Subject: Countertop electric pizza oven

Hello,

We sell kitchen appliances under our own brand, online only, and want a corded electric pizza oven for home worktops. It must bake one 13-inch pizza at up to 450 °C. We plan 20,000 a year at a middle price: cost matters, but a return costs us more than a slightly better part.

It runs on 220 to 240 V at 2,140 W, from an earthed continental socket (CEE 7/7 plug). Keep it within 600 mm wide and 320 mm high. With its door open it should stay within 750 mm of depth, cord aside, so that nothing hangs over the worktop's edge. It should weigh no more than 20 kg. It travels as a single courier parcel and must survive a 600 mm drop in its carton. The buyer should be able to start baking without tools.

A dish of up to 3 kg may stand inside. People also rest a hand on an open door, so allow 20 N at its handle. They want to watch the pizza with the door shut, and to set heat and time with floury fingers.

Most returns in this trade come from smells, stains and scares. Melted cheese and fat must not get into the body, and a drink spilled on top must not reach live parts. The outside has to meet the touch temperatures of EN 60335-2-9. If the electronics fail, the heat must still switch off.

Our contract maker has milling, turning, sheet-metal pressing, laser cutting, welding, injection and rubber moulding, die casting, tube bending, plating and painting, and the usual suppliers of glass, heaters, motors, boards and fasteners.

Please send us a design and tell us frankly where it is weak.

Regards,
Product management

**Design reasoning**

**A cool shell round a 450 °C box**

A 13-inch pizza is 330 mm across, so the baking surface is a 330 × 330 × 12 mm cordierite stone. I put it in a chamber 360 mm wide, 363 mm long and 110 mm high, with a mouth 340 × 72 mm. The question is how to keep the outside touchable when the whole oven may be only 600 mm wide and 320 mm high.

The simplest answer is insulation and a vented hood that cools by natural draught. Its outlets would have to be near the top, exactly where drinks get spilled. I choose a closed hood and forced air. The chamber is wrapped in 20 mm of ceramic fibre and a thin steel jacket. Two 80 mm fans behind it draw air through the belly and blow it forward between jacket and hood, and through a 10 mm gap under the jacket. It leaves by slots round the door. The intake has 42 slots of 4 × 60 mm, about 9,900 mm². The fans' open rings measure 2 × π/4 × (76² − 34²) = 7,300 mm², so the intake is the wider of the two.

The jacket is 402 mm wide and the hood 520 mm. That leaves about 58 mm on each side, where the air passes and the door's hinges and springs find room.

I also consider turning the pizza. A turntable evens out the browning, but its shaft needs a hole through the floor that has to hold melted fat. The stone stays fixed, and each heater runs in two rings, so that the heat is spread. The upper one has 1,270 W and the lower 840 W; with a 25 W lamp that makes 2,135 W. Both have sheaths of alloy 840, because I estimate 700 to 780 °C on their surface. A bright dish behind each sends the heat back to the food.

The chamber is 0.5 mm stainless steel, joined to itself and to a 0.8 mm front plate by unbroken laser seams. Its floor holds about 360 × 363 × 8.7 mm, or 1.1 litres, before liquid reaches the heater holes in the back. Four rivets pierce that floor and have to be tight.

When hot, the chamber grows by 17 × 10⁻⁶ × 363 mm × 400 K = 2.5 mm. It is therefore held in front, and its back stands on two legs that slide. The mouth's seal sits on a raised land in the front plate, whose sloping walls can give.

**A door that stays over the worktop**

The door is 482 mm wide. Hinged at the side it would sweep to about 1,000 mm from the oven's rear, far beyond the 750 allowed. Hinged below the mouth it reaches 662 mm. Open, its handle is 28 mm above the worktop and its inner face 5 mm below the stone's top, so a peel passes over it.

Each hinge has a fixed plate, an arm on the door and a slotted link that stretches a coil spring; plate, arm and link are 2 mm steel. Shut, each spring pulls 3.5 N + 0.257 N/mm × 68.7 mm = 21 N on a crank 20.7 mm above the pivot. Together that makes 0.88 N m. Of this, 3 N × 54 mm = 0.16 holds in the plunger of the door switch, about 0.68 presses the door on its rope seal, and the rest holds the door's own weight. Fully open, the door's estimated 1.9 kg gives about 1.18 N m against some 0.68 from the springs, so it stays down, and less than 5 N at the handle lifts it.

The end of each link's slot meets a fixed pin and stops the door. With 20 N at the handle, the moment is 1.18 + 20 N × 0.11 m = 3.4 N m. The links pull at an 11 mm lever, so each takes 3,400 / (2 × 11) = 154 N. On its weakest 13.6 mm² that is 11 MPa. The fixed pin's 4.5 mm tenon, 3.6 mm away, sees 154 × 3.6 / 8.9 = 62 MPa. Both steels bear at least 140.

The door itself is two pans. The hot inner one holds fibre board and two panes. The outer skin, with a third pane, stands at least 3.5 mm clear of it, and air rises between them. They meet only at three nuts in the foot and through two ceramic standoffs behind the handle. The handle is an aluminium bar on phenolic posts.

**Heat that stops without the processor**

A capillary limiter with its bulb in the chamber opens both heater circuits at 500 °C and stays open until it is reset. That is 50 °C above the highest setting. A limit thermostat and a one-shot thermal fuse on the jacket open if the cooling fails. None of the three needs the electronics.

With the door open, though, the chamber may stay below 500 °C and the jacket cool. If a relay sticks just then, none of the three need trip. Both heaters therefore return through a switch in the front plate, left of the mouth. It carries 2,110 W / 240 V = 8.8 A on contacts for 16 A. The shut door holds its plunger in, and the opening door lets it out and so breaks the current of both heaters. Its two leads run in clips along the deck's left edge, clear of hinge and spring.

Heat and time each get a 32 mm dial on a bought encoder. A touch panel would be flatter, but flour and grease confuse it. The power board hangs under the steel deck, on the intake side, where the air is coolest. Mains leads drop through a middle grommet and signal leads through the outer ones. Earth has its own stud on the deck, with a lead to the hood. The door is earthed through its right hinge's mounting, by a copper braid looped round the pivot.

**Shapes for 20,000 a year**

This volume pays for press tools and moulds. The hood is drawn in one piece from 0.6 mm steel; folding it from several sheets would leave seams to weld and grind on the one surface every buyer sees. Its plan corners of 177 mm and shoulders of 58 mm let the sheet flow.

The rim round the door is die-cast aluminium, since it combines a visible frame, a lip under the hood and eight screw bosses. The base is moulded in flame-retardant glass-filled nylon, with feet, screw towers and intake slots in one piece. Most of the inner sheet is pierced and blanked at one stroke, then folded: stainless where it meets food or great heat, galvanised or zinc-plated elsewhere. Small clips and spacers come off a multi-slide. Heaters, fans, glass, insulation, probes and safety switches are bought.

**Building it and getting back in**

The chamber is built first and laid on its roof, to take the floor board, jacket floor and deck. Turned over, it gets its blanket, rim, seal, jacket, sensors, door switch, fans and control panel. Terminal block and power board go under the deck, so every lead but the earths of hood and door is connected in the open before the base closes it. Tray, stone and door follow, and the hood comes last.

For service, six screws from below release the hood; ten more and the cord's bush release the base. The lamp's lens unscrews from inside the chamber. Stone and tray lift out through the mouth by hand.

**What holds and what I still have to prove**

- Pizza size: met, with no margin. A 13-inch pizza covers the stone from edge to edge and has 5 mm on each side in the mouth.
- Size: met, at 520 mm wide, 280 high and 662 deep with the door open.
- Mass: the pieces add up to 17.2 kg, before cord, leads and the parts on the power board. That leaves 2.8 kg for them under the 20 allowed; to be weighed.
- Power: met at 240 V, with 2,140 W and 8.9 A. At 220 V the same oven draws only about 1,800 W. If you want 2,140 W there too, it needs stronger elements, which draw some 2,550 W at 240 V; please decide.
- 450 °C: to be tested.
- 3 kg dish: met in the runners. With stone and tray it puts about 28 N on each. Even all 57 N on one runner's inner edge, if spread along it, give 57 N × 20 mm / 57 mm³ = 20 MPa beside the wall; stainless 304 bears about 95 at 450 °C. The 0.5 mm wall itself and the thin deck that carries the chamber are to be tested.
- 20 N on the open door: met in the links and pins; the 0.8 mm pan where the arms are screwed on and the deck under the hinges are to be tested.
- View and controls: met, by three panes, a lamp and two dials. The open door hangs about 19 mm above the dials, though, so they are awkward to reach just then. A trial must show whether fingers stay clear of the hot door; if not, the dials have to be smaller and sit lower.
- Fat: seams, rivets and heater flanges are to be leak-tested. So are the three sensor holes in the back, which only braided sleeves close; if they leak, they need tight flanges.
- Smells and stains: not shown. Binder and press oil have to be burnt out before packing, and paint and steel tried with hot fat.
- Spills: the hood has no openings, but outlet slots lie open just below the rim's top edge; they and the hood's joint with the rim are to be tested.
- Touch temperatures: to be tested. The outlet slots total about 4,300 mm², less than the fans' open area, so I have to measure the flow. The handle's screws also start on the hot inner pan.
- Heat off without electronics: three devices do it without the processor; that each trips in time is to be tested. With the door open, the door switch breaks the current of both heaters itself, even if a relay sticks. It bears 150 °C; how hot the front plate makes it is to be tested.
- Drop: to be tested. The handle stands 108 mm ahead of the rim, and the 2.45 kg stone lies loose. It therefore comes out again before packing and travels in a padded pocket of its own in the carton; the buyer lays it in without tools.
- Middle price: not costed.

design.py (build123d, millimetres) builds the pieces and their assembly, and ends with product, the parts list, where each made piece names the folder of its shop programs. Its other words: bodies: what moves as one, the first standing still; joins: how the copies of a body hold; joints: a tree, each at 0 in the pose drawn; flexible: thin and springy; stops: copies that meet at the end of a range; loops: pins that close a linkage; springs: their two ends; cables: drawn only; order: each copy with the way it comes from, and how far; show: about six seconds of the product at work; along: threaded on before the wire is fixed; in_place: wound, tied or threaded where it sits; carries: the load of its use; yearly: how many are made in a year; spec: the ratings, loads, sizes and flows of such a product; drives: what moves each axis; tools: tool points with their payload. Part 1 of 4:

FILE: design.py
"""Countertop electric pizza oven, 13 inch, 220 to 240 V, 2140 W. The rear is at -y, the door at +y."""

import functools
import math

from build123d import *


# ---- Envelope
HALF_W, HEIGHT, REAR_Y, FRONT_Y, SEAM_Z = 260, 280, -300, 300, 80

# ---- Hood: a barrel crown that rises toward the door, on walls that are three arcs in plan
HOOD_T, HOOD_FRONT, SEAM_GAP = 0.6, 165, 0.5
REAR_R, CORNER_R, SHOULDER_R = 580, 177, 58
CROWN_REAR_Z, CROWN_REAR_R, CROWN_FRONT_R = 263, 670, 465
GROOVE_W, GROOVE_FLOOR, GROOVE_DEEP, GROOVE_END = 18, 10, 1.2, 152
BRACKET_T, BRACKET_W, BRACKET_LEG, BRACKET_Z, BRACKET_INSET = 0.8, 16, 16, 85, 9
BRACKET_YS, BRACKET_TURN = (-85, 55), 15  # along each side, and degrees round each rear corner
SPACER_T, SPACER_H, SPACER_W, SPACER_TOP, SPACER_FOOT = 0.5, 18, 16, 20, 12
SPACERS, BUMPER_D, BUMPER_H = ((100, -122), (124, 90)), 12, 5

# ---- Rim
RIM_BACK, RIM_FRONT, RIM_FACE, RIM_T, RIM_EDGE_R, RIM_DRAFT = 166, 192, 16, 3, 4, 1.5
RIM_WALL, RIM_LIP, RIM_RETURN_Y, RIM_SILL_Z, RIM_BOSS_W, RIM_BOSS_REACH, RIM_SCREW_INSET = 3.6, 8, 183, 90, 6.5, (-5.3, 8), 9.5
RIM_SCREW_ANGLES, RIM_SCREW_ZS = (7, 22), (105, 165)

# ---- Base: a band round the seam, a belly, and four feet whose outer sides continue the band
BASE_T, BAND_Z, PAD_H, BASE_EDGE_R, FOOT_BLEND_R, FOOT_TOE_R, FRONT_DRAFT, FRONT_CHAMFER = 3, 70, 3, 4, 7, 6, 1.5, 2.4
SKIRT = ((SEAM_Z, 0), (40, 3.5), (0, 13.5))  # height and inset
BELLY_W, BELLY_Y, BELLY_Z, BELLY_REAR_R, BELLY_CORNER_R, BELLY_EDGE_R, BELLY_DRAFT = 232, -286, 31, 530, 165, 36, 3
REAR_FOOT = (40, (PAD_H, 195, -197, 26, 50), (75, 180, -222, 44, 68))  # heading; then height, x, y and radius of the inner end, and length
FRONT_FOOT = (-10, (PAD_H, 222, 142, 26, 50), (75, 216, 132, 42, 50))
PAD_D, PAD_STEM_D, PAD_BARB_D, PAD_BARB_H = 34, 7, 8.6, 4
LIP_H, LIP_OUT, LIP_IN, LIP_END = 4, 1.4, 2.9, 150
TOWER_X, TOWER_YS, HINGE_TOWERS, TOWER_D, WELL_D = 150, (-210, -30, 150), ((194, -20), (188, 166)), 14, 7.8
RIB_T, RIB_H, BOSS_D, DRAIN_D, DRAIN_Y = 2, 9, 6.5, 8, -55
INTAKE_W, INTAKE_L, INTAKE_PITCH, INTAKE_COUNT, INTAKE_YS = 4, 60, 12, 21, (20, 100)
CORD_D, CORD_Z, CORD_WALL_Y, BUSH_D, BUSH_FLANGE_D, BUSH_FLANGE_H = 7, 59, -286, 12.7, 15, 4
BUSH_FLATS, CORD_END_Y, PLUG_AT, WIRE_D, RUN_Z = 11.4, -272, (150, -440, 18), 2.4, 62
CORD_RUN = (
    ((0, CORD_END_Y, CORD_Z), (0, -1, 0)), ((0, -289, CORD_Z), (0, -1, 0)), ((7, -311, 47), (0.15, -0.6, -0.8)), ((6, -324, 22), (-0.1, -0.5, -0.85)),
    ((4, -354, CORD_D / 2), (0.05, -1, 0)), ((8, -378, CORD_D / 2), (0.25, -1, 0)), ((75, -438, CORD_D / 2), (1, -0.15, 0)), (PLUG_AT, (1, 0, 0)),
)

# ---- Screws: size, clearance hole and pilot hole
ST29, ST29_CLEAR, ST29_PILOT = 2.9, 3.3, 2.2
ST35, ST35_CLEAR, ST35_PILOT = 3.5, 4, 2.6
ST55, ST55_CLEAR, ST55_PILOT = 5.5, 6, 4.3
M3, M3_CLEAR, M4, M4_CLEAR, M5, M5_CLEAR, RIVET_D, RIVET_HOLE = 3, 3.4, 4, 4.5, 5, 5.5, 3, 3.2
NUT_H, LUG_T, LUG_L, EAR_T, TAB_BLADE = 3.2, 0.8, 16, 0.8, 6.3
WASHERS, CLINCH_HOLE, CLINCH_D, CLINCH_H = {M4: (8, 0.5), M5: (10, 0.6)}, 5.4, 7.9, 2  # DIN 6798 serrated washers; M4 self-clinching nut
WELD_NUT_FLATS, WELD_NUT_H, WELD_NUT_HOLE = 9, 3.5, 6  # DIN 929 M4

# ---- Chassis: the cool deck, with the chamber on spacers above it and the mains parts below
CHASSIS_T, CHASSIS_Z, CHASSIS_INSET = 0.8, BAND_Z + BASE_T, 4.2
DECK_Z = CHASSIS_Z + CHASSIS_T
APRON_HALF, APRON_Z, APRON_END, APRON_LAP = 146, 41, (226, 63), 3
CHEEK_T, CHEEK_REAR, CHEEK_FOOT, CHEEK_DIP_Z, TAB_X, TAB_W, TAB_SCREW_Z = 1.2, -32, 13, 88, 209, 13, 84
GROMMET_HOLE, GROMMET_BORE = 20, 15
MAINS_PASS, SIGNAL_PASS, APRON_PASS_Z = (0, -255), (146, -238), 57
EARTH_STUD, LUG_HEADINGS = (-188, -224), (0, -45)

# ---- Jacket floor, under which the fans' air runs forward
AIR_GAP, JACKET_T, RAMP_Y, RAMP_ANGLE = 10, 0.4, 150, 30
JACKET_FLOOR_Z = DECK_Z + AIR_GAP + JACKET_T
FLOOR_SPACER_T, FLOOR_SPACER_YS, MIDDLE_SPACER_Y = 0.8, (-180, 120), -30

# ---- Chamber
WOOL, LINER_T, LINER_HALF, LINER_H, LINER_CHAMFER, LINER_BACK, FLANGE = 20, 0.5, 180, 110, 30, -176, 12
FLOOR_Z = JACKET_FLOOR_Z + WOOL + LINER_T
ROOF_Z = FLOOR_Z + LINER_H
LEG_X, LEG_W, LEG_FOOT = 130, 44, 16
PLATE_T, PLATE_Y, PLATE_INSET, LAND_Y, LAND_BEND_R = 0.8, 180, 5, 188, 3
LAND_ROOT, LAND_TOP = (20, 86.5, 12), (14, 100.5, 6)  # of the raised land: how far outside the liner, the z of its foot, and its corner radius
PLATE_BACK, LINER_FRONT = PLATE_Y - PLATE_T, LAND_Y - PLATE_T
MOUTH_W, MOUTH_H, MOUTH_Z, MOUTH_R = 340, 72, 160, 6
VENT_W, VENT_L, VENT_INSET, VENT_ANGLES, SIDE_VENT_XS, SIDE_VENT_Z = 8, 46, 24, (3.5, 10.5), (226, 238), 162
BREAK_W, BREAK_L, BREAK_PITCH, BREAK_COUNT, BREAK_Z = 5, 54, 62, 6, 95
SEAL_W, SEAL_H, SEAL_R, SEAL_D, SEAL_PRESSED, SEAL_CLIP_XS, SEAL_CLIP_D, STEAM_GAP = 356, 92, 22, 8, 6, (30, 150), 3, 40
STONE_W, STONE_T, STONE_Y, TRAY_T, TRAY_Z = 330, 12, 0, 0.8, FLOOR_Z + 22
TRAY_WINDOW, TRAY_BAR, TRAY_EDGE, STONE_PLAY, TRAY_FRONT, TRAY_STOP, FINGER_W, FINGER_GAP = 138, 16, 9, 1, 190, 16, 40, 20
RUNNER_T, RUNNER_L, RUNNER_Y, RUNNER_STEP, RUNNER_SHELF, RUNNER_X = 1, 340, 8, 9, 9, 168
DISH_T, DISH_D, DISH_FLOOR_D, DISH_RIM, DISH_H = 0.4, 302, 276, 4, 8
BAFFLE_HALF, BAFFLE_FOOT, BAFFLE_STAND, BAFFLE_ZS = 168, 16, 8, (128, 188)
TUBE_D, OUTER_RING_R, INNER_RING_R, TUBE_BEND_R, TUBE_OFF, TUBE_LEG_X, TUBE_END_Y = 6.6, 125, 75, 20, 12.5, 20, -204
ELEMENT_SCREW_X, ELEMENT_FLANGE_T, ELEMENT_NUT_H, TERMINAL_L = 32, 2, 4.5, 16
CLIP_T, CLIP_W, CLIP_FOOT, CLIP_RIVET, CLIP_PLAY = 0.8, 18, 13, 8, 1.5
RIVET_GRIP = CLIP_T + DISH_T + LINER_T
CLIPS = ((45, 0), (135, 0), (225, 180), (315, 180))  # bearing on the outer ring, and turn: all four open toward the door
PROBE_D, PROBE_X, PROBE_ZS, PROBE_L, PROBE_POT, PROBE_SCREW, PROBE_PASS, SLEEVE_D = 3, 128, (FLOOR_Z + 14, ROOF_Z - 18), 85, 12, 12, 5.5, 9
LAMP_D, LAMP_H, LAMP_HOLE, LAMP_PASS, LAMP_SCREW_X, LAMP_PLATE_T = 34, 12, 35, 37.5, 26, 0.8
COLLAR_T, COLLAR_D, COLLAR_FLANGE_D, COLLAR_H, COLLAR_HOLE = 0.4, 40, 54, WOOL - 0.2, LAMP_D + 0.4

# ---- Jacket round the insulation, and what stands behind it
JACKET_BACK_T, JACKET_LAP, JACKET_PLAY = 0.8, 15, 0.3
JACKET_IN = LINER_T + WOOL
JACKET_X, JACKET_Z, JACKET_Y = LINER_HALF + JACKET_IN + JACKET_T, ROOF_Z + JACKET_IN + JACKET_T, LINER_BACK - JACKET_IN - JACKET_BACK_T
JACKET_FRONT, JACKET_FOOT_YS, JACKET_SCREW_X, JACKET_SCREW_ZS = PLATE_BACK - JACKET_PLAY, (-165, -40, 85), 100, (105, 170)
LAMP_Z = JACKET_Z + LAMP_PLATE_T
LAMP_DEEP = LAMP_Z - ROOF_Z + 2
CUTOUT_X, CUTOUT_Z, CUTOUT_PITCH, CUTOUT_H, CUTOUT_TAB = 65, 160, 24, 11, 16
LIMITER_W, LIMITER_H, LIMITER_PITCH, LIMITER_TAB_PITCH, LIMITER_TAB_L, CAPILLARY_D, CAPILLARY_Z = 30, 22, 44, 16, 9, 1.2, 186
FAN_W, FAN_H, FAN_BORE, FAN_PITCH, FAN_HUB_D, FAN_BLADES, FAN_X, FAN_Y = 80, 25, 76, 71.5, 34, 7, 65, -239  # 80 mm fan frame
FAN_LEAD_Y, FAN_LEAD_Z, FAN_LEAD_HOLE, FAN_LEAD_BORE = -238, DECK_Z + 22, 16, 12  # a two-way XH plug, 9.3 across its corners, passes
DUCT_T, DUCT_HALF, DUCT_YS, DUCT_TOP, DUCT_SCREW_YS = 0.4, 108, (-283, -199), 180, (-252, -214)

# ---- Door: an insulated inner pan, and a skin that stands clear of it with air rising between them
DOOR_T, SKIN_T, DOOR_GAP, DOOR_Z, DOOR_SIDE, DOOR_TOP = 0.8, 0.6, WELD_NUT_H, 92, 19, 33
STANDOFF_D, STANDOFF_NECK_D, STANDOFF_L = 16, 10, 40
DOOR_IN_Y = LAND_Y + SEAL_PRESSED
DOOR_OUT_Y, PAN_INSET = DOOR_IN_Y + DOOR_T + STANDOFF_L + SKIN_T, SKIN_T + DOOR_GAP
DOOR_FOOT_R, DOOR_EDGE_R, PAN_EDGE_R, PAN_DEEP, DOOR_SCREW_Y, DOOR_SCREW_XS = 14, 4, 3, 21, 207, (-160, 0, 160)
DOOR_SKIN_Y, DOOR_NOTCH_Y, DOOR_VENT_W, DOOR_VENT_L, DOOR_VENT_Y, DOOR_VENT_XS = DOOR_IN_Y + 5, 231, 8, 48, 223, (30, 90, 150)
PANE_W, PANE_H, PANE_T, PANE_LAP, PANE_GAP, WINDOW_R, TAPE_T, SEAT_H, SEAT_PLAY, SEAT_SLOPE = 300, 52, 4, 6, 7, 6, 1.2, 3.5, 1.5, 2.5
PANE_CLIP_W, PANE_CLIP_X, PANE_CLIP_SCREW, PANE_CLIP_FOOT, PANE_CLIP_HOLE, PANE_CLIP_GAP, THREAD_COLLAR_H = 20, 95, 7, 12, 8, 1, 1
HANDLE_D, HANDLE_L, HANDLE_Z, HANDLE_HOLE, POST_X, POST_FOOT_D, POST_TOP_D = 20, 300, 216, 6.5, 100, 26, 16
HANDLE_Y = FRONT_Y - HANDLE_D / 2
BAR_CHAMFER, BAR_DRILL, BAR_TAP, BAR_DEEP = 1.5, 4.2, 15, 17
SWITCH_X, SWITCH_Z, SWITCH_W, SWITCH_H, SWITCH_DEEP, SWITCH_PITCH, SWITCH_TAB_PITCH, SWITCH_TAB_L = -212, 160, 12, 24, 26, 32, 12, 10
SWITCH_RUN_X, SWITCH_CLIP_YS = -238, (0, 100)  # its leads, on the deck's left edge

# ---- Hinges: plate, arm and link lie side by side, the plate outermost
HINGE_T, HINGE_GAP, HINGE_X, DOOR_SWING = 2, 0.3, 216, 90
PIVOT_Y, PIVOT_Z = 222, 106  # open, the handle is 28 above the table, and the door's inner face 5 below the stone's top
ARM_X, LINK_X = HINGE_X - HINGE_T - HINGE_GAP, HINGE_X - 2 * (HINGE_T + HINGE_GAP)
CRANK, CRANK_ANGLE, GUIDE_Y, ANCHOR_Y, HINGE_EAR = 22, 110, 168, -40, 15
LINK_W, LINK_BODY, LINK_EYE, WAIST_W, WAIST_Y, WAIST_R, TONGUE_W, TONGUE_L, HOOK_HOLE = 13, 77, 96, 9, 19, 30, 8.5, 7, 2.2
CRANK_Y, CRANK_Z = PIVOT_Y + CRANK * math.cos(math.radians(CRANK_ANGLE)), PIVOT_Z + CRANK * math.sin(math.radians(CRANK_ANGLE))
PIN_D, PIN_HOLE, PIN_HEAD_D, PIN_HEAD_H, TENON_D, PEEN_D, PEEN_H = 6, 6.2, 10, 1.8, 4.5, 6.5, 1.2
PIVOT_SHOULDER, GUIDE_SHOULDER = HINGE_T + 2 * HINGE_GAP, 2 * HINGE_T + 3 * HINGE_GAP
RAIL_H, RAIL_RISE, RAIL_SCREW_YS, ARM_SCREW_X, ARM_SCREW_ZS, ARM_SCREW_HOLE = 16, 5, (-20, 148), 223, (144, 162), 5
HINGE_SLOT_XS, HINGE_SLOT_TOP, LINK_SLOT, RAIL_SLOT = (206, 220.5), 135, ((206.4, 218.2), (114, 136)), ((211, 220.5), (95, 118))
BRAID_D, BRAID_X, TIE_Y, TIE_W, TIE_T = 1.5, HINGE_X + 2.8, 187, 4.6, 0.3
SPRING_D, SPRING_WIRE, SPRING_COILS = 12, 1.2, 56
SPRING_FREE = (SPRING_COILS + 1) * SPRING_WIRE + 2 * (SPRING_D - 2 * SPRING_WIRE)  # inside the hooks
SPRING_X = LINK_X - HINGE_T / 2
SPRING_ENDS = ((HINGE_X - HINGE_T / 2, ANCHOR_Y + HOOK_HOLE / 2, CRANK_Z), (SPRING_X, CRANK_Y - LINK_EYE - HOOK_HOLE / 2, CRANK_Z))  # where the hooks bear in their eyes
SPRING_FITTED = math.dist(*SPRING_ENDS)

# ---- Controls and boards
VOLTS, WATTS = 240, {"upper": 1270, "lower": 840, "lamp": 25}
PANEL_T, PANEL_HALF, PANEL_H, PANEL_Z, PANEL_YS, PANEL_R, PANEL_SCREW_X = 2.4, 150, 42, 58, (181, 216), 8, 138
SCREEN_W, SCREEN_H, FASCIA_W, FASCIA_H, FASCIA_T = 96, 22, 110, 30, 1
DIAL_X, DIAL_Y, DIAL_D, DIAL_H, DIAL_T, DIAL_HUB_D, DIAL_GRIP, DIAL_SLIT, DIAL_FLUTES = 105, PANEL_YS[1] + 1.5, 32, 16, 2, 9, 5, 1.4, 12
HUB_TAPER, RING_T, RING_ZS = 1 / 60, 0.4, (4, 8)
SHAFT_D, SHAFT_FLAT, SHAFT_L = 6, 4.5, 20
DISPLAY_W, DISPLAY_LIFT, DISPLAY_PINS_X, SOUNDER_X = 74, 8, -34, 78
ENCODER_W, ENCODER_H, ENCODER_BUSH_D, ENCODER_BUSH_H, ENCODER_LUG_PITCH = 12, 6.5, 7, 7, 11.2  # EC11 encoder
BOARD_T, BOARD_R, BOARD_HOLE = 1.6, 2, 3.2
CONTROL_W, CONTROL_H, CONTROL_Y = 256, 32, 201
CONTROL_HOLES = ((-122, 0), (-58, 11), (58, -11), (122, 0), (-58, -11), (58, 11))
POWER_W, POWER_H, POWER_Y, POWER_HOLES = 200, 90, -95, ((-94, -39), (94, -39), (-94, 39), (94, 39), (4, -39), (4, 39))
MAINS_TERMINALS, TERMINAL_Y, TERMINAL_PITCH = {"supply": -78, "upper": -56, "lower": -34, "lamp": -12}, -39, 7.5
SIGNAL_SOCKETS = {"left fan": (26, -38), "right fan": (40, -38), "lower probe": (58, -38), "upper probe": (76, -38), "control": (60, 38)}
SUPPORT_D, SUPPORT_H, SUPPORT_HOLE, BARB = 7, 8, 4, 0.4
POWER_Z = CHASSIS_Z - SUPPORT_H
HARNESS_D, HARNESS_CLIP_YS, HARNESS_Z, LOW_RUN_Z = 4.5, (45, 95), 61, 45
BLOCK_Y, BLOCK_W, BLOCK_D, BLOCK_H, BLOCK_WEB, BLOCK_PITCH = -190, 38, 18, 13, 2.5, 14

UP, DOWN, FORE, AFT, RIGHT, LEFT = (0, 0, 1), (0, 0, -1), (0, 1, 0), (0, -1, 0), (1, 0, 0), (-1, 0, 0)
STANDING = (Align.CENTER, Align.CENTER, Align.MIN)
HANGING = (Align.CENTER, Align.CENTER, Align.MAX)


# ======================================================================== planes and outlines
def level(z):
    """The level plane at z, with x and y as its sketch axes."""
    return Plane.XY.offset(z)


def across(y):
    """The upright plane at y, with x and z as its sketch axes."""
    return Plane.XZ.offset(-y)


def along(x):
    """The upright plane at x, with y and z as its sketch axes."""
    return Plane.YZ.offset(x)


def seat(point, way):
    """The place of a screw or unit whose bearing face is at point and whose head looks that way."""
    return Location(Plane(point, x_dir=FORE if way[0] else RIGHT, z_dir=way))


def both(points):
    """Points with their mirror images in x."""
    return [(side * p[0], *p[1:]) for p in points for side in (1, -1)]


def slope(degrees):
    return math.tan(math.radians(degrees))


def strip(points, t, r=None):
    """The section of bent sheet: t thick to the left of the line through points, with inside radius r."""
    r = r or max(1, t)
    near = [Vector(p) for p in points]
    left = [Vector(a.Y - b.Y, b.X - a.X).normalized() for a, b in zip(near, near[1:])]
    mitres = [left[0], *((a + b) / (1 + a.dot(b)) for a, b in zip(left, left[1:])), left[-1]]
    far = [p + m * t for p, m in zip(near, mitres)]
    outer = [a.cross(b).Z > 0 for a, b in zip(left, left[1:])]
    with BuildSketch() as section:
        with BuildLine():
            FilletPolyline(*near, radius=[r + t * o for o in outer])
            FilletPolyline(*far, radius=[r + t * (not o) for o in outer])
            Line(near[0], far[0])
            Line(near[-1], far[-1])
        make_face()
    return section.sketch


def discs(points, d):
    """Round holes."""
    with BuildSketch() as holes:
        with Locations(*points):
            Circle(d / 2)
    return holes.sketch


def element_ports(w):
    """Slots round each heater tube and its screw, through which the driver reaches."""
    with BuildSketch() as slots:
        with Locations(*both([((TUBE_LEG_X + ELEMENT_SCREW_X) / 2, z) for z in ELEMENT_ZS])):
            SlotCenterToCenter(ELEMENT_SCREW_X - TUBE_LEG_X, w)
    return slots.sketch


def field(xs, ys, r=0):
    """A rectangle between two x and two y, with corner radius r."""
    with BuildSketch() as outline:
        with Locations((sum(xs) / 2, sum(ys) / 2)):
            Rectangle(abs(xs[1] - xs[0]), abs(ys[1] - ys[0]))
        if r:
            fillet(outline.vertices(), r)
    return outline.sketch


def span(middle, size):
    return middle - size / 2, middle + size / 2


def plan(inset, front, half=HALF_W, rear=REAR_Y, rear_r=REAR_R, corner_r=CORNER_R):
    """The outline from above: a long arc across the rear, two corner arcs and straight sides."""
    turn = math.asin((half - corner_r) / (rear_r - corner_r))
    side = (half - inset, rear + rear_r - (rear_r - corner_r) * math.cos(turn))
    x, y = (rear_r - inset) * math.sin(turn), rear + rear_r - (rear_r - inset) * math.cos(turn)
    with BuildSketch() as outline:
        with BuildLine():
            ThreePointArc((-x, y), (0, rear + inset), (x, y))
            RadiusArc((x, y), side, inset - corner_r)
            Polyline(side, (side[0], front), (-side[0], front), (-side[0], side[1]))
            RadiusArc((-side[0], side[1]), (-x, y), inset - corner_r)
        make_face()
    return outline.sketch


def crown_z(y):
    return CROWN_REAR_Z + (HEIGHT - CROWN_REAR_Z) * (y - REAR_Y) / (RIM_FRONT - REAR_Y)


def crown_r(y):
    share = (y - REAR_Y) / (RIM_FRONT - REAR_Y)
    return 1 / ((1 - share) / CROWN_REAR_R + share / CROWN_FRONT_R)


def arch(inset, foot, foot_r=0, drop=0):
    """The outline seen from the door: inset from the hood's front edge, its crown lower by drop, standing on z = foot."""
    x, r, top = HALF_W - inset, crown_r(HOOD_FRONT) - inset, crown_z(HOOD_FRONT) - inset - drop
    z = top - r + math.sqrt(r * r - x * x)
    with BuildSketch() as outline:
        with BuildLine():
            ThreePointArc((-x, z), (0, top), (x, z))
            Polyline((x, z), (x, foot), (-x, foot), (-x, z))
        make_face()
        fillet(outline.vertices().group_by(Axis.Y)[-1], SHOULDER_R - inset)
        if foot_r:
            fillet(outline.vertices().group_by(Axis.Y)[0], foot_r)
    return outline.sketch


def on_arch(inset, degrees):
    """x and z of a point on the front arch, so many degrees from its crown."""
    r, a = crown_r(HOOD_FRONT) - inset, math.radians(degrees)
    return r * math.sin(a), crown_z(HOOD_FRONT) - inset - r * (1 - math.cos(a))


# ======================================================================== places that several pieces share
CORNER_AT = (HALF_W - CORNER_R, REAR_Y + REAR_R - math.sqrt((REAR_R - CORNER_R) ** 2 - (HALF_W - CORNER_R) ** 2))
# Each hood screw's x axis points at the hood's wall.
HOOD_FIXINGS = [
    *(Rot(0, 0, 90 - side * 90) * Pos(HALF_W - BRACKET_INSET, side * y) for y in BRACKET_YS for side in (1, -1)),
    *(Pos(side * CORNER_AT[0], CORNER_AT[1]) * Rot(0, 0, side * BRACKET_TURN - 90) * Pos(CORNER_R - BRACKET_INSET, 0) for side in (1, -1)),
]
TOWERS = both([*((TOWER_X, y) for y in TOWER_YS), *HINGE_TOWERS])  # the hinge towers stand beside both ends of each cheek
FEET = both([foot[1][1:3] for foot in (REAR_FOOT, FRONT_FOOT)])
POWER_PLACE = Pos(0, POWER_Y, POWER_Z) * Rot(0, 180, 0)  # it hangs under the deck, its parts downward
SUPPORTS = [(-x, POWER_Y + y) for x, y in POWER_HOLES]
BLOCK_SCREWS = both([(BLOCK_PITCH / 2, BLOCK_Y)])
FLOOR_SPACERS = [*both([(LEG_X, y) for y in FLOOR_SPACER_YS]), (0, MIDDLE_SPACER_Y)]
RIM_BOSSES = [  # x, z and lean from the upright
    *((*on_arch(RIM_SCREW_INSET, side * a), side * a) for a in RIM_SCREW_ANGLES for side in (1, -1)),
    *((side * (HALF_W - RIM_SCREW_INSET), z, side * 90) for z in RIM_SCREW_ZS for side in (1, -1)),
]
RIM_SCREWS = [boss[:2] for boss in RIM_BOSSES]
FANS = both([(FAN_X, FAN_Y)])
FAN_SCREWS = [(x + i * FAN_PITCH / 2, y + j * FAN_PITCH / 2) for x, y in FANS for i in (1, -1) for j in (1, -1) if j > 0 or i * x < 0]  # the fourth corner lies over the base's wall
JACKET_FEET = both([(JACKET_X + FLANGE / 2 + 1, y) for y in JACKET_FOOT_YS])
DUCT_FEET = both([(DUCT_HALF + FLANGE / 2 + 1, y) for y in DUCT_SCREW_YS])
JACKET_SCREW_Y = JACKET_Y - JACKET_LAP / 2 - 1
ELEMENT_ZS = (FLOOR_Z + TUBE_OFF, ROOF_Z - TUBE_OFF)
TUBE_PASSES = both([(TUBE_LEG_X, z) for z in ELEMENT_ZS])
ELEMENT_SCREWS = both([(ELEMENT_SCREW_X, z) for z in ELEMENT_ZS])
PROBES, BULB = [(-PROBE_X, z) for z in PROBE_ZS], (PROBE_X, PROBE_ZS[1])
SENSORS = [*PROBES, BULB]
PROBE_SCREWS = [(x + math.copysign(PROBE_SCREW, x), z) for x, z in SENSORS]
CUTOUT_SCREWS = [*both([(CUTOUT_X, z) for z in span(CUTOUT_Z, CUTOUT_PITCH)]), *((0, z) for z in span(CUTOUT_Z, LIMITER_PITCH))]
LAMP_SCREWS = both([(LAMP_SCREW_X, STONE_Y)])
SEAL_CLIPS = both([(x, z) for x in SEAL_CLIP_XS for z in span(MOUTH_Z, SEAL_H)])
SWITCH_SCREWS = [(SWITCH_X, z) for z in span(SWITCH_Z, SWITCH_PITCH)]
PLATE_HOLES = ((RIM_SCREWS + both([(TAB_X, TAB_SCREW_Z)]), PLATE_Y, ST35_CLEAR), (SEAL_CLIPS, LAND_Y, SEAL_CLIP_D + 0.2), (SWITCH_SCREWS, PLATE_Y, ST29_PILOT))
# A heater set stands on the floor's face; the upper one is the same set turned over.
LOWER_SET, UPPER_SET = Pos(0, STONE_Y, FLOOR_Z), Pos(0, STONE_Y, ROOF_Z) * Rot(0, 180, 0)
CLIP_PLACES = [Rot(0, 0, bearing) * Pos(OUTER_RING_R, 0, DISH_T) * Rot(0, 0, turn) for bearing, turn in CLIPS]
RIVET_PLACES = [clip * Pos(0, CLIP_RIVET, CLIP_T) for clip in CLIP_PLACES]
LOWER_RIVETS, UPPER_RIVETS = ([tuple((heater * place).position)[:2] for place in RIVET_PLACES] for heater in (LOWER_SET, UPPER_SET))
# A pane clip stands on the inner skin at the edge of the taped pane, and its y axis points away from the pane.
PANE_CLIP_PLACES = [
    seat((0, DOOR_IN_Y + DOOR_T, MOUTH_Z), FORE) * Rot(0, 0, turn) * Pos(x, size / 2 + TAPE_T)
    for turn, size, xs in ((0, PANE_H, (PANE_CLIP_X, -PANE_CLIP_X)), (180, PANE_H, (PANE_CLIP_X, -PANE_CLIP_X)), (90, PANE_W, (0,)), (270, PANE_W, (0,)))
    for x in xs
]
GLAZING_T = PANE_T + 2 * TAPE_T
GLAZING_YS = (DOOR_IN_Y + DOOR_T + GLAZING_T / 2, DOOR_IN_Y + DOOR_T + PANE_GAP + 1.5 * GLAZING_T)
OUTER_PANE_Y = DOOR_OUT_Y - SKIN_T + SEAT_H - PANE_T / 2
HANDLE_SCREWS = both([(POST_X, HANDLE_Z)])
ARM_SCREWS, ARM_NUT_Y = both([(ARM_SCREW_X, z) for z in ARM_SCREW_ZS]), DOOR_IN_Y + DOOR_T + HINGE_T
PANE_SCREWS = [(p.X, p.Z) for p in ((place * Pos(0, PANE_CLIP_SCREW)).position for place in PANE_CLIP_PLACES)]
CONTROL_BOSSES = [(x, PANEL_Z - y) for x, y in CONTROL_HOLES]
SPRING_HOOKS = list(zip(*(both([end]) for end in SPRING_ENDS)))


# ======================================================================== hood, rim and base
def vault(y, inset):
    """All that lies under the crown's arc at y."""
    x, r = HALF_W + 10, crown_r(y) - inset
    z = crown_z(y) - inset - r + math.sqrt(r * r - x * x)
    with BuildSketch() as outline:
        with BuildLine():
            ThreePointArc((-x, z), (0, crown_z(y) - inset), (x, z))
            Polyline((x, z), (x, 0), (-x, 0), (-x, z))
        make_face()
    return across(y) * outline.sketch


def groove(y, inset):
    """The groove's section at y: a flat floor, and two flanks that run out above the crown."""
    floor, half = crown_z(y) - GROOVE_DEEP - inset, GROOVE_FLOOR / 2 + inset / 7
    wide, top = half + GROOVE_W - GROOVE_FLOOR, floor + 2 * GROOVE_DEEP
    with BuildSketch() as outline:
        Polygon((-half, floor), (half, floor), (wide, top), (-wide, top), align=None)
    return across(y) * outline.sketch


@functools.cache
def hood_form(inset, foot, front):
    """The hood as a solid, inset from its skin."""
    flank = (GROOVE_W - GROOVE_FLOOR) / 2
    with BuildPart() as trough:
        loft([groove(y, inset) for y in (REAR_Y, GROOVE_END + 2 * flank)], ruled=True)
        end = Vector(0, GROOVE_END - flank + inset / 7, crown_z(GROOVE_END - flank) - GROOVE_DEEP - inset)
        split(bisect_by=Plane(end, z_dir=(0, -GROOVE_DEEP, flank)))
    with BuildPart() as form:
        extrude(level(foot) * plan(inset, RIM_FRONT), amount=HEIGHT)
        loft([vault(y, inset) for y in (REAR_Y - 5, RIM_FRONT + 5)], ruled=True, mode=Mode.INTERSECT)
        crown = form.faces().sort_by(Axis.Z)[-1]
        fillet([e for e in crown.edges() if e.center().Y < HOOD_FRONT], SHOULDER_R - inset)
        add(trough, mode=Mode.SUBTRACT)
        split(bisect_by=across(front))
    return form.part


def make_hood():
    with BuildPart() as hood:
        add(hood_form(0, SEAM_Z + SEAM_GAP, HOOD_FRONT))
        add(hood_form(HOOD_T, SEAM_Z - 1, HOOD_FRONT + 1), mode=Mode.SUBTRACT)
    return hood.part


def make_hood_bracket():
    """Spot-welded inside the hood; takes a screw from below, and ends in a 6.3 x 0.8 push-on tab for the earth lead. The origin is under its hole."""
    t, wall, top = BRACKET_T, BRACKET_INSET - HOOD_T - 0.1, BRACKET_LEG + 4
    with BuildPart() as bracket:
        extrude(Plane.XZ * strip([(wall - BRACKET_LEG, 0), (wall, 0), (wall, BRACKET_LEG)], t), amount=BRACKET_W / 2, both=True)
        fillet(bracket.edges().filter_by(Axis.Z).group_by(Axis.X)[0], 3)
        fillet(bracket.edges().filter_by(Axis.X).group_by(Axis.Z)[-1], 3)
        extrude(Plane.XZ * strip([(wall, BRACKET_LEG - 2), (wall, top), (wall - 7, top + 7)], t), amount=TAB_BLADE / 2, both=True)
        Hole(ST35_PILOT / 2, 2 * t)
    return bracket.part


def hat(t, h):
    """A spacer bent from strip, whose feet stand on z = 0 and lie along y."""
    x = SPACER_TOP / 2
    with BuildPart() as spacer:
        line = [(-x - SPACER_FOOT, 0), (-x, 0), (-x, h - t), (x, h - t), (x, 0), (x + SPACER_FOOT, 0)]
        extrude(Plane.YZ * strip(line, t), amount=SPACER_W / 2, both=True)
        ends = spacer.edges().filter_by(Axis.Z).group_by(Axis.Y)
        fillet(ends[0] + ends[-1], 2)
    return spacer.part


def make_hood_spacer():
    """A hat on the jacket, whose bumper keeps the air gap under the hood."""
    with BuildPart() as spacer:
        add(hat(SPACER_T, SPACER_H))
        Hole(2)  # the die's pilot, and a vent
    return spacer.part


@functools.cache
def rim_skin():
    """The rim as a solid block: its outer skin, before the hollow and the door's opening are cut."""
    lean, proud = (RIM_FRONT - RIM_BACK) * slope(RIM_DRAFT), crown_z(HOOD_FRONT) - HEIGHT
    with BuildPart() as skin:
        loft([across(RIM_BACK) * arch(0, SEAM_Z, drop=proud), across(RIM_FRONT) * arch(lean, SEAM_Z + lean, drop=proud)], ruled=True)
        fillet([e for e in skin.edges().group_by(Axis.Y)[-1] if e.center().Z > SEAM_Z + 2], RIM_EDGE_R)
    return skin.part


def rim_opening(y, wall=0):
    """The opening that the door stands in, at y; with wall, the back of the return round it."""
    inset = RIM_FACE + (RIM_FRONT - y) * slope(2) * (not wall) - wall - (y - RIM_RETURN_Y) * slope(2) * bool(wall)
    return across(y) * arch(inset, RIM_SILL_Z + inset - RIM_FACE, 6 + RIM_FACE - inset)


def make_rim():
    """Only its eight bosses touch the hot front plate; cooling air passes between plate and return."""
    back, floor = RIM_BACK - RIM_LIP, RIM_FRONT - RIM_T
    with BuildPart() as hollow:
        loft([across(y) * arch(RIM_WALL + (y - back) * slope(RIM_DRAFT), SEAM_Z - 5) for y in (back - 1, floor)], ruled=True)
        loft([rim_opening(y, RIM_T - 0.4) for y in (RIM_RETURN_Y, RIM_FRONT)], ruled=True, mode=Mode.SUBTRACT)
        fillet(hollow.edges().group_by(Axis.Y)[-1], 1)
        for x, z, lean in RIM_BOSSES:  # each bridges the channel
            extrude(across(PLATE_Y) * Location((x, z), -lean) * field(span(0, RIM_BOSS_W), RIM_BOSS_REACH), amount=RIM_FRONT - PLATE_Y, dir=FORE, taper=-2, mode=Mode.SUBTRACT)
    with BuildPart() as rim:
        add(rim_skin())
        loft([across(RIM_BACK) * arch(HOOD_T + 0.5, SEAM_Z + 0.5), across(back) * arch(HOOD_T + 1, SEAM_Z + 1)], ruled=True)  # the lip under the hood
        add(hollow, mode=Mode.SUBTRACT)
        loft([rim_opening(y) for y in (PLATE_Y - 1, RIM_FRONT + 1)], ruled=True, mode=Mode.SUBTRACT)
        with Locations(*[seat((x, PLATE_Y, z), FORE) for x, z in RIM_SCREWS]):
            Cone(1.5, 1.3, floor - PLATE_Y, align=STANDING, mode=Mode.SUBTRACT)  # cored pilots
    return rim.part


def pod(foot, side, inset):
    """Bottom and top outline of a foot: a slanted slot, of which the skirt cuts the outer side."""
    heading, *rows = foot
    outlines = []
    for z, x, y, r, length in rows:
        with BuildSketch() as outline:
            with Locations(Pos(side * x, y) * Rot(0, 0, 90 - side * (90 - heading)) * Pos(length / 2, 0)):
                SlotCenterToCenter(length, 2 * (r - 0.75 * inset))
        outlines.append(level(z + inset) * outline.sketch)
    return outlines


@functools.cache
def base_form(inset):
    """The base as a solid, inset from its skin."""
    band, beyond, belly_top = BAND_Z + inset, RIM_FRONT + 20, SEAM_Z - 4
    with BuildPart() as belly:
        extrude(level(belly_top) * plan(inset, beyond, BELLY_W, BELLY_Y, BELLY_REAR_R, BELLY_CORNER_R), amount=BELLY_Z + inset - belly_top, taper=BELLY_DRAFT)
        fillet([e for e in belly.edges().group_by(Axis.Z)[0] if e.center().Y < HOOD_FRONT], BELLY_EDGE_R - inset)
    with BuildPart() as form:
        with Locations((0, 0, band)):
            Box(4 * HALF_W, 4 * HALF_W, SEAM_Z - BAND_Z, align=STANDING)
        for foot in (REAR_FOOT, FRONT_FOOT):
            for side in (1, -1):
                loft(pod(foot, side, inset), ruled=True)
        roots = form.edges().filter_by_position(Axis.Z, band - 0.01, band + 0.01)
        fillet([e for e in roots if e.center().length < 1.5 * HALF_W], FOOT_BLEND_R + inset)
        fillet(form.edges().group_by(Axis.Z)[0], FOOT_TOE_R - inset)
        loft([level(z) * plan(lean + inset, beyond) for z, lean in SKIRT], mode=Mode.INTERSECT)
        if not inset:
            skirt = [f for f in form.faces() if f.bounding_box().max.Z > SEAM_Z - 0.1 > f.bounding_box().min.Z + 1 and f.center().Y < HOOD_FRONT]
            edges = [e for f in skirt for e in f.edges() if e.center().Z < SEAM_Z - 1 and e.center().Y < beyond - 1]
            fillet([e for e in edges if sum(e.is_same(other) for other in edges) == 1], BASE_EDGE_R)
        add(belly)
        split(bisect_by=Plane((0, RIM_FRONT - inset, SEAM_Z), z_dir=(0, -1, slope(FRONT_DRAFT))))
        if not inset:
            for side in (1, -1):
                split(bisect_by=Plane((side * (HALF_W - FRONT_CHAMFER), RIM_FRONT, SEAM_Z), z_dir=(-side, -1, slope(5))))
    return form.part


def cord_land(inset):
    """The upright land for the cord bush, in the belly's rear wall."""
    r = BUSH_FLANGE_D / 2 + 3 - inset
    with BuildSketch() as outline:
        with BuildLine():
            ThreePointArc((-r, 0), (0, -r), (r, 0))
            Polyline((r, 0), (r + 0.5, CHASSIS_Z - CORD_Z - 2 + inset), (-r - 0.5, CHASSIS_Z - CORD_Z - 2 + inset), (-r, 0))
        make_face()
    return Pos(0, CORD_WALL_Y + inset, CORD_Z) * Rot(90.6, 0, 0) * outline.sketch


def bush_section(play):
    """The cord bush's hole, smaller all round by play: its two flats keep the bush from turning."""
    with BuildSketch() as section:
        Circle(BUSH_D / 2 - play)
        Rectangle(BUSH_FLATS - 2 * play, BUSH_D, mode=Mode.INTERSECT)
    return section.sketch


def wells(places, top):
    """Wells that let the screws and their driver in from below."""
    with BuildPart() as pins:
        with Locations(*[Pos(p) * Pos(0, 0, top - BASE_T) for p in places]):
            Cone(WELL_D / 2 + 0.8, WELL_D / 2, top - BELLY_Z, align=HANGING)
    return pins.part


def hood_wells():
    return wells([place.position for place in HOOD_FIXINGS], BRACKET_Z)


@functools.cache
def base_outside():
    """All that the base's cavity leaves free: the skin, less the screw wells."""
    with BuildPart() as outside:
        add(base_form(0))
        extrude(cord_land(0), amount=15, dir=FORE)
        add(wells(TOWERS, CHASSIS_Z), mode=Mode.SUBTRACT)
        add(hood_wells(), mode=Mode.SUBTRACT)
    return outside.part


@functools.cache
def base_room():
    """All that the base's core forms below the seam: the hollow, less towers and ribs."""
    floor = BELLY_Z + BASE_T - 1
    with BuildPart() as room:
        add(base_form(BASE_T))
        extrude(cord_land(BASE_T), amount=15, dir=FORE)
        with Locations(*[(x, y, floor) for x, y in TOWERS]):
            Cone(TOWER_D / 2 + 0.8, TOWER_D / 2, CHASSIS_Z - floor, align=STANDING, mode=Mode.SUBTRACT)
        for y in TOWER_YS:
            extrude(level(floor) * field((-TOWER_X + 6, TOWER_X - 6), span(y, RIB_T)), amount=RIB_H, taper=1, mode=Mode.SUBTRACT)
        for x in (TOWER_X, -TOWER_X):
            for a, b in zip(TOWER_YS, TOWER_YS[1:]):
                extrude(level(floor) * field(span(x, RIB_T), (a + 6, b - 6)), amount=RIB_H, taper=1, mode=Mode.SUBTRACT)
    return room.part


@functools.cache
def base_crest():
    """What stands above the seam: the lip that locates the hood, and the bosses under its brackets."""
    with BuildPart() as crest:
        extrude(level(SEAM_Z) * plan(LIP_OUT, RIM_FRONT), amount=LIP_H, taper=2)
        extrude(level(SEAM_Z + LIP_H) * plan(LIP_IN - 0.1, RIM_FRONT + 1), amount=-LIP_H, taper=1.5, mode=Mode.SUBTRACT)
        split(bisect_by=Plane((0, LIP_END, SEAM_Z), z_dir=(0, -1, -1)))
        with Locations(*[place * Pos(0, 0, BRACKET_Z) for place in HOOD_FIXINGS]):
            Cone(TOWER_D / 2 + 0.2, TOWER_D / 2, BRACKET_Z - BAND_Z - 2, align=HANGING)
        add(hood_wells(), mode=Mode.SUBTRACT)
    return crest.part


@functools.cache
def base_openings():
    """What the core shuts off against the cavity: intake slots, the panel's notch and the holes."""
    low = PANEL_Z - PANEL_H / 2 - 0.5
    with BuildSketch() as slots:
        with Locations(*[(0, y) for y in INTAKE_YS]):
            with GridLocations(INTAKE_PITCH, 0, INTAKE_COUNT, 1):
                SlotOverall(INTAKE_L, INTAKE_W, rotation=90)
    with BuildSketch() as notch:
        Polygon(*[(side * (PANEL_HALF + lean), z) for side, lean, z in ((-1, 0.5, low), (1, 0.5, low), (1, 1.3, SEAM_Z), (-1, 1.3, SEAM_Z))], align=None)
        fillet(notch.vertices().group_by(Axis.Y)[0], PANEL_R)
    with BuildPart() as openings:
        extrude(level(BELLY_Z) * slots.sketch, amount=BASE_T)
        extrude(level(PAD_H) * discs(FEET, PAD_STEM_D), amount=BASE_T)
        extrude(level(CHASSIS_Z) * discs(TOWERS, ST35_CLEAR), amount=-BASE_T)
        extrude(level(BRACKET_Z) * discs([place.position for place in HOOD_FIXINGS], ST35_CLEAR), amount=-BASE_T)
        extrude(across(PLATE_Y) * notch.sketch, amount=RIM_FRONT - PLATE_Y + 1, dir=FORE)
    return openings.part


def make_base():
    with BuildPart() as base:
        add(base_outside())
        add(base_room(), mode=Mode.SUBTRACT)
        add(base_crest())
        add(base_openings(), mode=Mode.SUBTRACT)
        extrude(across(CORD_WALL_Y - 1) * Pos(0, CORD_Z) * bush_section(0), amount=BASE_T + 2, dir=FORE, mode=Mode.SUBTRACT)
        extrude(level(BELLY_Z) * discs([(0, DRAIN_Y)], DRAIN_D), amount=BASE_T, mode=Mode.SUBTRACT)  # drilled where the sprue stood
    return base.part


def make_foot_pad():
    stem, top = PAD_STEM_D / 2, PAD_H + BASE_T
    with BuildPart() as pad:
        with BuildSketch(Plane.XZ):
            Polygon((0, 0), (PAD_D / 2 - 1, 0), (PAD_D / 2, PAD_H), (stem, PAD_H), (stem, top), (PAD_BARB_D / 2, top), (stem - 1, top + PAD_BARB_H), (0, top + PAD_BARB_H), align=None)
        revolve(axis=Axis.Z)
    return pad.part


# ======================================================================== chassis and chamber
def make_chassis():
    """The deck between the fans' intake and their outlet; its apron stiffens the front edge, and carries the control panel and the front plate's lap."""
    t, front = CHASSIS_T, PLATE_BACK - 1 - CHASSIS_T
    with BuildPart() as chassis:
        with BuildSketch(level(CHASSIS_Z)) as deck:
            add(plan(CHASSIS_INSET, front))
            fillet(deck.vertices().group_by(Axis.Y)[-1], 3)
            with Locations(*[place * Pos(BRACKET_INSET / 2, 0) for place in HOOD_FIXINGS]):
                SlotCenterToCenter(BRACKET_INSET, TOWER_D + 2, mode=Mode.SUBTRACT)
            fillet([v for v in deck.vertices() if any(TOWER_D / 2 + 1.5 < (Vector(v) - place.position).length < TOWER_D for place in HOOD_FIXINGS)], 1)
        extrude(amount=t)
        extrude(along(0) * strip([(PLATE_BACK, APRON_Z), (PLATE_BACK, DECK_Z), (front - 5, DECK_Z)], t), amount=APRON_END[0], both=True)
        with BuildSketch(across(PLATE_BACK)):
            Polygon((APRON_HALF, APRON_Z), (APRON_END[0], APRON_Z), APRON_END, align=None)
            mirror(about=Plane.YZ)
        extrude(amount=t, both=True, mode=Mode.SUBTRACT)
        fillet([e for e in chassis.edges().filter_by(Axis.Y) if e.center().Z < APRON_END[1] + 1], 3)
        for points, d in (
            (FANS, FAN_BORE),
            (FAN_SCREWS, ST55_CLEAR),
            ([MAINS_PASS, *both([SIGNAL_PASS])], GROMMET_HOLE),
            (TOWERS + JACKET_FEET + DUCT_FEET, ST35_PILOT),
            ([EARTH_STUD], M4_CLEAR),
            (FLOOR_SPACERS, ST35_CLEAR),
            (SUPPORTS, SUPPORT_HOLE),
            (BLOCK_SCREWS, ST29_PILOT),
        ):
            extrude(level(CHASSIS_Z) * discs(points, d), amount=t, mode=Mode.SUBTRACT)
        for points, d in ((both([(PANEL_SCREW_X, PANEL_Z)]), ST35_CLEAR), ([(0, APRON_PASS_Z)], GROMMET_HOLE)):
            extrude(across(PLATE_BACK) * discs(points, d), amount=t, dir=AFT, mode=Mode.SUBTRACT)
    return chassis.part


def make_right_cheek():
    """An angle, spot-welded on the deck: its web carries the hinge plate, its tab the front plate."""
    t, top, front = CHEEK_T, PIVOT_Z + RAIL_H / 2, PLATE_BACK - 2 * CHEEK_T
    with BuildPart() as cheek:
        extrude(across(CHEEK_REAR) * strip([(HINGE_X, top), (HINGE_X, DECK_Z), (HINGE_X + CHEEK_FOOT, DECK_Z)], t), amount=front - CHEEK_REAR, dir=FORE)
        extrude(along(HINGE_X) * field((RAIL_SCREW_YS[0] + 14, RAIL_SCREW_YS[1] - 20), (CHEEK_DIP_Z, HEIGHT), 12), amount=t, mode=Mode.SUBTRACT)
        fillet(cheek.edges().filter_by(Axis.X).group_by(Axis.Z)[-1], 4)
        fillet(cheek.edges().filter_by(Axis.Z).group_by(Axis.X)[-1], 3)
        extrude(level(TAB_SCREW_Z) * strip([(HINGE_X + t, front - 5), (HINGE_X + t, PLATE_BACK), (TAB_X - 6, PLATE_BACK)], t), amount=TAB_W / 2, both=True)
        fillet(cheek.edges().filter_by(Axis.Y).group_by(Axis.X)[0], 2)
        extrude(across(PLATE_BACK) * discs([(TAB_X, TAB_SCREW_Z)], ST35_PILOT), amount=t, dir=AFT, mode=Mode.SUBTRACT)
        extrude(along(HINGE_X) * discs([(y, PIVOT_Z) for y in RAIL_SCREW_YS], ARM_SCREW_HOLE), amount=t, mode=Mode.SUBTRACT)
    return cheek.part


def make_left_cheek():
    with BuildPart() as cheek:
        add(mirror(make_right_cheek(), about=Plane.YZ, mode=Mode.PRIVATE))
    return cheek.part


def vaulted(out, foot):
    """The chamber's section, from its left foot over the roof to its right foot, so far outside the liner's inner face."""
    x, z, cut = LINER_HALF + out, ROOF_Z + out, LINER_CHAMFER + out * (1 - slope(22.5))
    return [(-x, foot), (-x, z - cut), (cut - x, z), (x - cut, z), (x, z - cut), (x, foot)]


def land(y, out, foot, r):
    """The outline of the front plate's raised land at y."""
    with BuildSketch() as outline:
        Polygon(*reversed(vaulted(out, foot)), align=None)
        fillet(outline.vertices(), r)
    return across(y) * outline.sketch


@functools.cache
def plate_form(inset):
    """All that lies behind the front plate's face, inset from it."""
    wall, foot = (inset * math.tan(math.atan2(LAND_Y - PLATE_Y, abs(a - b)) / 2) for a, b in zip(LAND_ROOT[:2], LAND_TOP[:2]))
    with BuildPart() as form:
        extrude(across(PLATE_Y - inset) * field(span(0, 2 * HALF_W + 60), (DECK_Z - 30, HEIGHT + 30)), amount=30, dir=AFT)
        loft([land(y - inset, out - wall, z + foot, r - wall) for y, (out, z, r) in ((PLATE_Y, LAND_ROOT), (LAND_Y, LAND_TOP))], ruled=True)
        root = form.faces().filter_by(Plane.XZ).sort_by(Axis.Y)[1]
        fillet(root.inner_wires()[0].edges(), LAND_BEND_R + inset)
        fillet(form.edges().group_by(Axis.Y)[-1], LAND_BEND_R - inset)
    return form.part

def plate_openings():
    """The mouth, the slots by which the cooling air leaves, the hinges' slots, and the door switch's hole."""
    with BuildSketch() as openings:
        add(field(span(0, MOUTH_W), span(MOUTH_Z, MOUTH_H), MOUTH_R))
        with Locations(*[Location(on_arch(VENT_INSET, side * a), -side * a) for a in VENT_ANGLES for side in (1, -1)]):
            SlotOverall(VENT_L, VENT_W)
        with Locations(*both([(x, SIDE_VENT_Z) for x in SIDE_VENT_XS])):
            SlotOverall(VENT_L, VENT_W - 1, rotation=90)
        with Locations((0, BREAK_Z)):
            with GridLocations(BREAK_PITCH, 0, BREAK_COUNT, 1):
                SlotOverall(BREAK_L, BREAK_W)
        for side in (1, -1):
            for xs, zs in (LINK_SLOT, RAIL_SLOT):  # too narrow for a finger
                add(field([side * x for x in xs], zs, 1.5))
        add(field(span(SWITCH_X, SWITCH_W + 1), span(SWITCH_Z, SWITCH_H + 1), 1))
    return openings.sketch


def make_front_plate():
    """Its raised land keeps the seal's seat flat, and the land's sloping walls give as the hot mouth grows. Its foot laps the apron, so that no air turns back into the base."""
    with BuildSketch() as outline:
        add(arch(PLATE_INSET, DECK_Z, 3))
        add(field(span(0, 2 * APRON_END[0]), span(DECK_Z, 2 * APRON_LAP), 2))
    with BuildPart() as plate:
        add(plate_form(0))
        add(plate_form(PLATE_T), mode=Mode.SUBTRACT)
        extrude(across(PLATE_BACK - 1) * outline.sketch, amount=LAND_Y, dir=FORE, mode=Mode.INTERSECT)
        extrude(across(PLATE_BACK - 1) * plate_openings(), amount=LAND_Y, dir=FORE, mode=Mode.SUBTRACT)
        for points, y, d in PLATE_HOLES:
            extrude(across(y) * discs(points, d), amount=PLATE_T, dir=AFT, mode=Mode.SUBTRACT)
    return plate.part


def make_liner_roof():
    """Roof and sides of the chamber. Its ends butt on back and front plate all round, and its feet lap the floor."""
    x = LINER_HALF + FLANGE
    with BuildPart() as roof:
        extrude(across(LINER_BACK) * strip([(-x, FLOOR_Z), *vaulted(0, FLOOR_Z), (x, FLOOR_Z)], LINER_T), amount=LINER_FRONT - LINER_BACK, dir=FORE)
        extrude(level(ROOF_Z) * discs(UPPER_RIVETS, RIVET_HOLE), amount=LINER_T, mode=Mode.SUBTRACT)
        extrude(level(ROOF_Z) * discs([(0, STONE_Y)], LAMP_PASS), amount=LINER_T, mode=Mode.SUBTRACT)
    return roof.part


def make_liner_floor():
    """Seam-welded to sides, back and front plate, it is the bottom of a tight pan as deep as the sill."""
    with BuildPart() as floor:
        extrude(level(FLOOR_Z) * field(span(0, 2 * (LINER_HALF + FLANGE)), (LINER_BACK, LINER_FRONT), 1), amount=-LINER_T)
        extrude(level(FLOOR_Z) * discs(LOWER_RIVETS, RIVET_HOLE), amount=-LINER_T, mode=Mode.SUBTRACT)
    return floor.part


def make_liner_back():
    """The chamber's back, on two narrow legs that let little heat into the jacket's floor and slide on it as the chamber grows."""
    t, y, low = LINER_T, LINER_BACK - LINER_T, FLOOR_Z - FLANGE
    with BuildPart() as back:
        with BuildSketch(across(LINER_BACK)) as outline:
            Polygon(*reversed(vaulted(FLANGE, low)), align=None)
            fillet(outline.vertices(), 4)
        extrude(amount=t, dir=AFT)
        for x in (LEG_X, -LEG_X):
            extrude(along(x) * strip([(LINER_BACK - LEG_FOOT, JACKET_FLOOR_Z), (LINER_BACK, JACKET_FLOOR_Z), (LINER_BACK, low + 5)], t), amount=LEG_W / 2, both=True)
        for points, d in ((TUBE_PASSES, TUBE_D + 1), (ELEMENT_SCREWS, M4_CLEAR), (SENSORS, PROBE_PASS)):
            extrude(across(y) * discs(points, d), amount=t, dir=FORE, mode=Mode.SUBTRACT)
    return back.part


def dish_section(extra=0):
    """Half the reflector's section, with its rim longer by extra."""
    return strip([(0, 0), (DISH_FLOOR_D / 2, 0), (DISH_D / 2 - DISH_RIM, DISH_H), (DISH_D / 2 + extra, DISH_H)], DISH_T, 3)


def make_reflector():
    """A bright dish behind each element; the lamp looks through the upper one."""
    with BuildPart() as dish:
        revolve(Plane.XZ * dish_section(), axis=Axis.Z)
        Hole(LAMP_PASS / 2)
        with Locations(*RIVET_PLACES):
            Hole(RIVET_HOLE / 2)
    return dish.part


def collar_section(extra=0):
    """Half the lamp collar's section; with extra, its flange is longer and its top is shut."""
    r = COLLAR_D / 2 - COLLAR_T
    return strip([(0 if extra else COLLAR_HOLE / 2, COLLAR_H - COLLAR_T), (r, COLLAR_H - COLLAR_T), (r, 0), (COLLAR_FLANGE_D / 2 + extra, 0)], COLLAR_T, 4 * COLLAR_T)


def make_lamp_collar():
    """Stands on the liner round the lamp and shuts the insulation off from the food; the liner slides under its flange as it grows."""
    with BuildPart() as collar:
        revolve(Plane.XZ * collar_section(), axis=Axis.Z)
    return collar.part


def make_element_clip():
    """An angle with an open eye, in which the heater tube slides as it grows. The tube runs along y, over the origin."""
    z, w = TUBE_OFF - DISH_T, TUBE_D + 0.6
    with BuildPart() as clip:
        extrude(Plane.YZ * strip([(-CLIP_T / 2, z + w), (-CLIP_T / 2, 0), (CLIP_FOOT, 0)], CLIP_T), amount=CLIP_W / 2, both=True)
        fillet(clip.edges().filter_by(Axis.Z).group_by(Axis.Y)[-1], 3)
        fillet(clip.edges().filter_by(Axis.Y).group_by(Axis.Z)[-1], 1.5)
        with BuildSketch(Plane.XZ):
            with Locations((CLIP_W / 2 - CLIP_PLAY, z)):
                SlotCenterToCenter(CLIP_W, w)
        extrude(amount=CLIP_T, both=True, mode=Mode.SUBTRACT)
        with Locations((0, CLIP_RIVET)):
            Hole(RIVET_HOLE / 2)
    return clip.part


def make_baffle():
    """Stands off the chamber's back, shields it and stops the pizza."""
    x, y = BAFFLE_HALF - BAFFLE_FOOT, LINER_BACK + BAFFLE_STAND
    half = [(x - BAFFLE_STAND, y), (x, LINER_BACK), (BAFFLE_HALF, LINER_BACK)]
    with BuildPart() as baffle:
        extrude(level(BAFFLE_ZS[0]) * strip([*[(-a, b) for a, b in reversed(half)], *half], LINER_T), amount=BAFFLE_ZS[1] - BAFFLE_ZS[0], dir=UP)
        ends = baffle.edges().filter_by(Axis.Y).group_by(Axis.X)
        fillet(ends[0] + ends[-1], 3)
    return baffle.part


def make_stone_tray():
    """A loose shelf that draws out over the sill by its front lip. Ahead of the stone it catches crumbs, and two notches let fingers under tray and stone.
    Every edge is turned up, so nothing reaches the lower element whichever way round it lies."""
    t, x, low, top = TRAY_T, STONE_W / 2 + STONE_PLAY, TRAY_Z - TRAY_T, TRAY_Z + TRAY_EDGE
    rear, stop = span(STONE_Y, 2 * x)
    pitch, side = TRAY_WINDOW + TRAY_BAR, stop - 3
    with BuildPart() as tray:
        extrude(across(rear + 1) * strip([(x, top), (x, TRAY_Z), (-x, TRAY_Z), (-x, top)], t), amount=side - rear - 1, dir=FORE)
        fillet(tray.edges().filter_by(Axis.X).group_by(Axis.Z)[-1].group_by(Axis.Y)[0], 3)
        extrude(along(0) * strip([(rear - t, top), (rear - t, low), (TRAY_FRONT, low), (TRAY_FRONT, top)], t), amount=x - 6, both=True)
        fillet(tray.edges().filter_by(Axis.Y).filter_by(lambda e: e.length < 1).group_by(Axis.Z)[-1], 3)
        for line in ([(x - TRAY_STOP, stop), (x, stop), (x, side - 1)], [(-x, side - 1), (-x, stop), (TRAY_STOP - x, stop)]):  # the stone's front stops
            extrude(level(top) * strip(line, t), amount=TRAY_EDGE - 3, dir=DOWN)
        with BuildSketch(level(TRAY_Z)):
            with Locations((0, STONE_Y)):
                with GridLocations(pitch, pitch, 2, 2):
                    RectangleRounded(TRAY_WINDOW, TRAY_WINDOW, 15)
            for middle in span(0, pitch):
                add(field(span(middle, FINGER_W), (STONE_Y + pitch / 2, STONE_Y + STONE_W / 2 + FINGER_GAP), 6))
        extrude(amount=-t, mode=Mode.SUBTRACT)
    return tray.part


def make_tray_runner():
    """Spot-welded to the chamber's right side; the tray lies on its shelf, against its step. Turned round, it is the left one."""
    t, shelf = RUNNER_T, TRAY_Z - TRAY_T
    ledge = shelf + RUNNER_STEP
    with BuildPart() as runner:
        line = [(LINER_HALF - t, ledge + FLANGE), (LINER_HALF - t, ledge), (RUNNER_X, ledge), (RUNNER_X, shelf), (RUNNER_X - RUNNER_SHELF, shelf)]
        extrude(Plane.XZ * strip(line, t), amount=RUNNER_L / 2, both=True)
        fillet(runner.edges().filter_by(Axis.Z).group_by(Axis.X)[0], 3)
        fillet(runner.edges().filter_by(Axis.X).group_by(Axis.Z)[-1], 3)
    return runner.part


# ======================================================================== jacket and air duct
def ramp(y):
    """The top of the jacket's floor at y, where it rises toward the mouth."""
    return y, JACKET_FLOOR_Z + (y - RAMP_Y) * slope(RAMP_ANGLE)
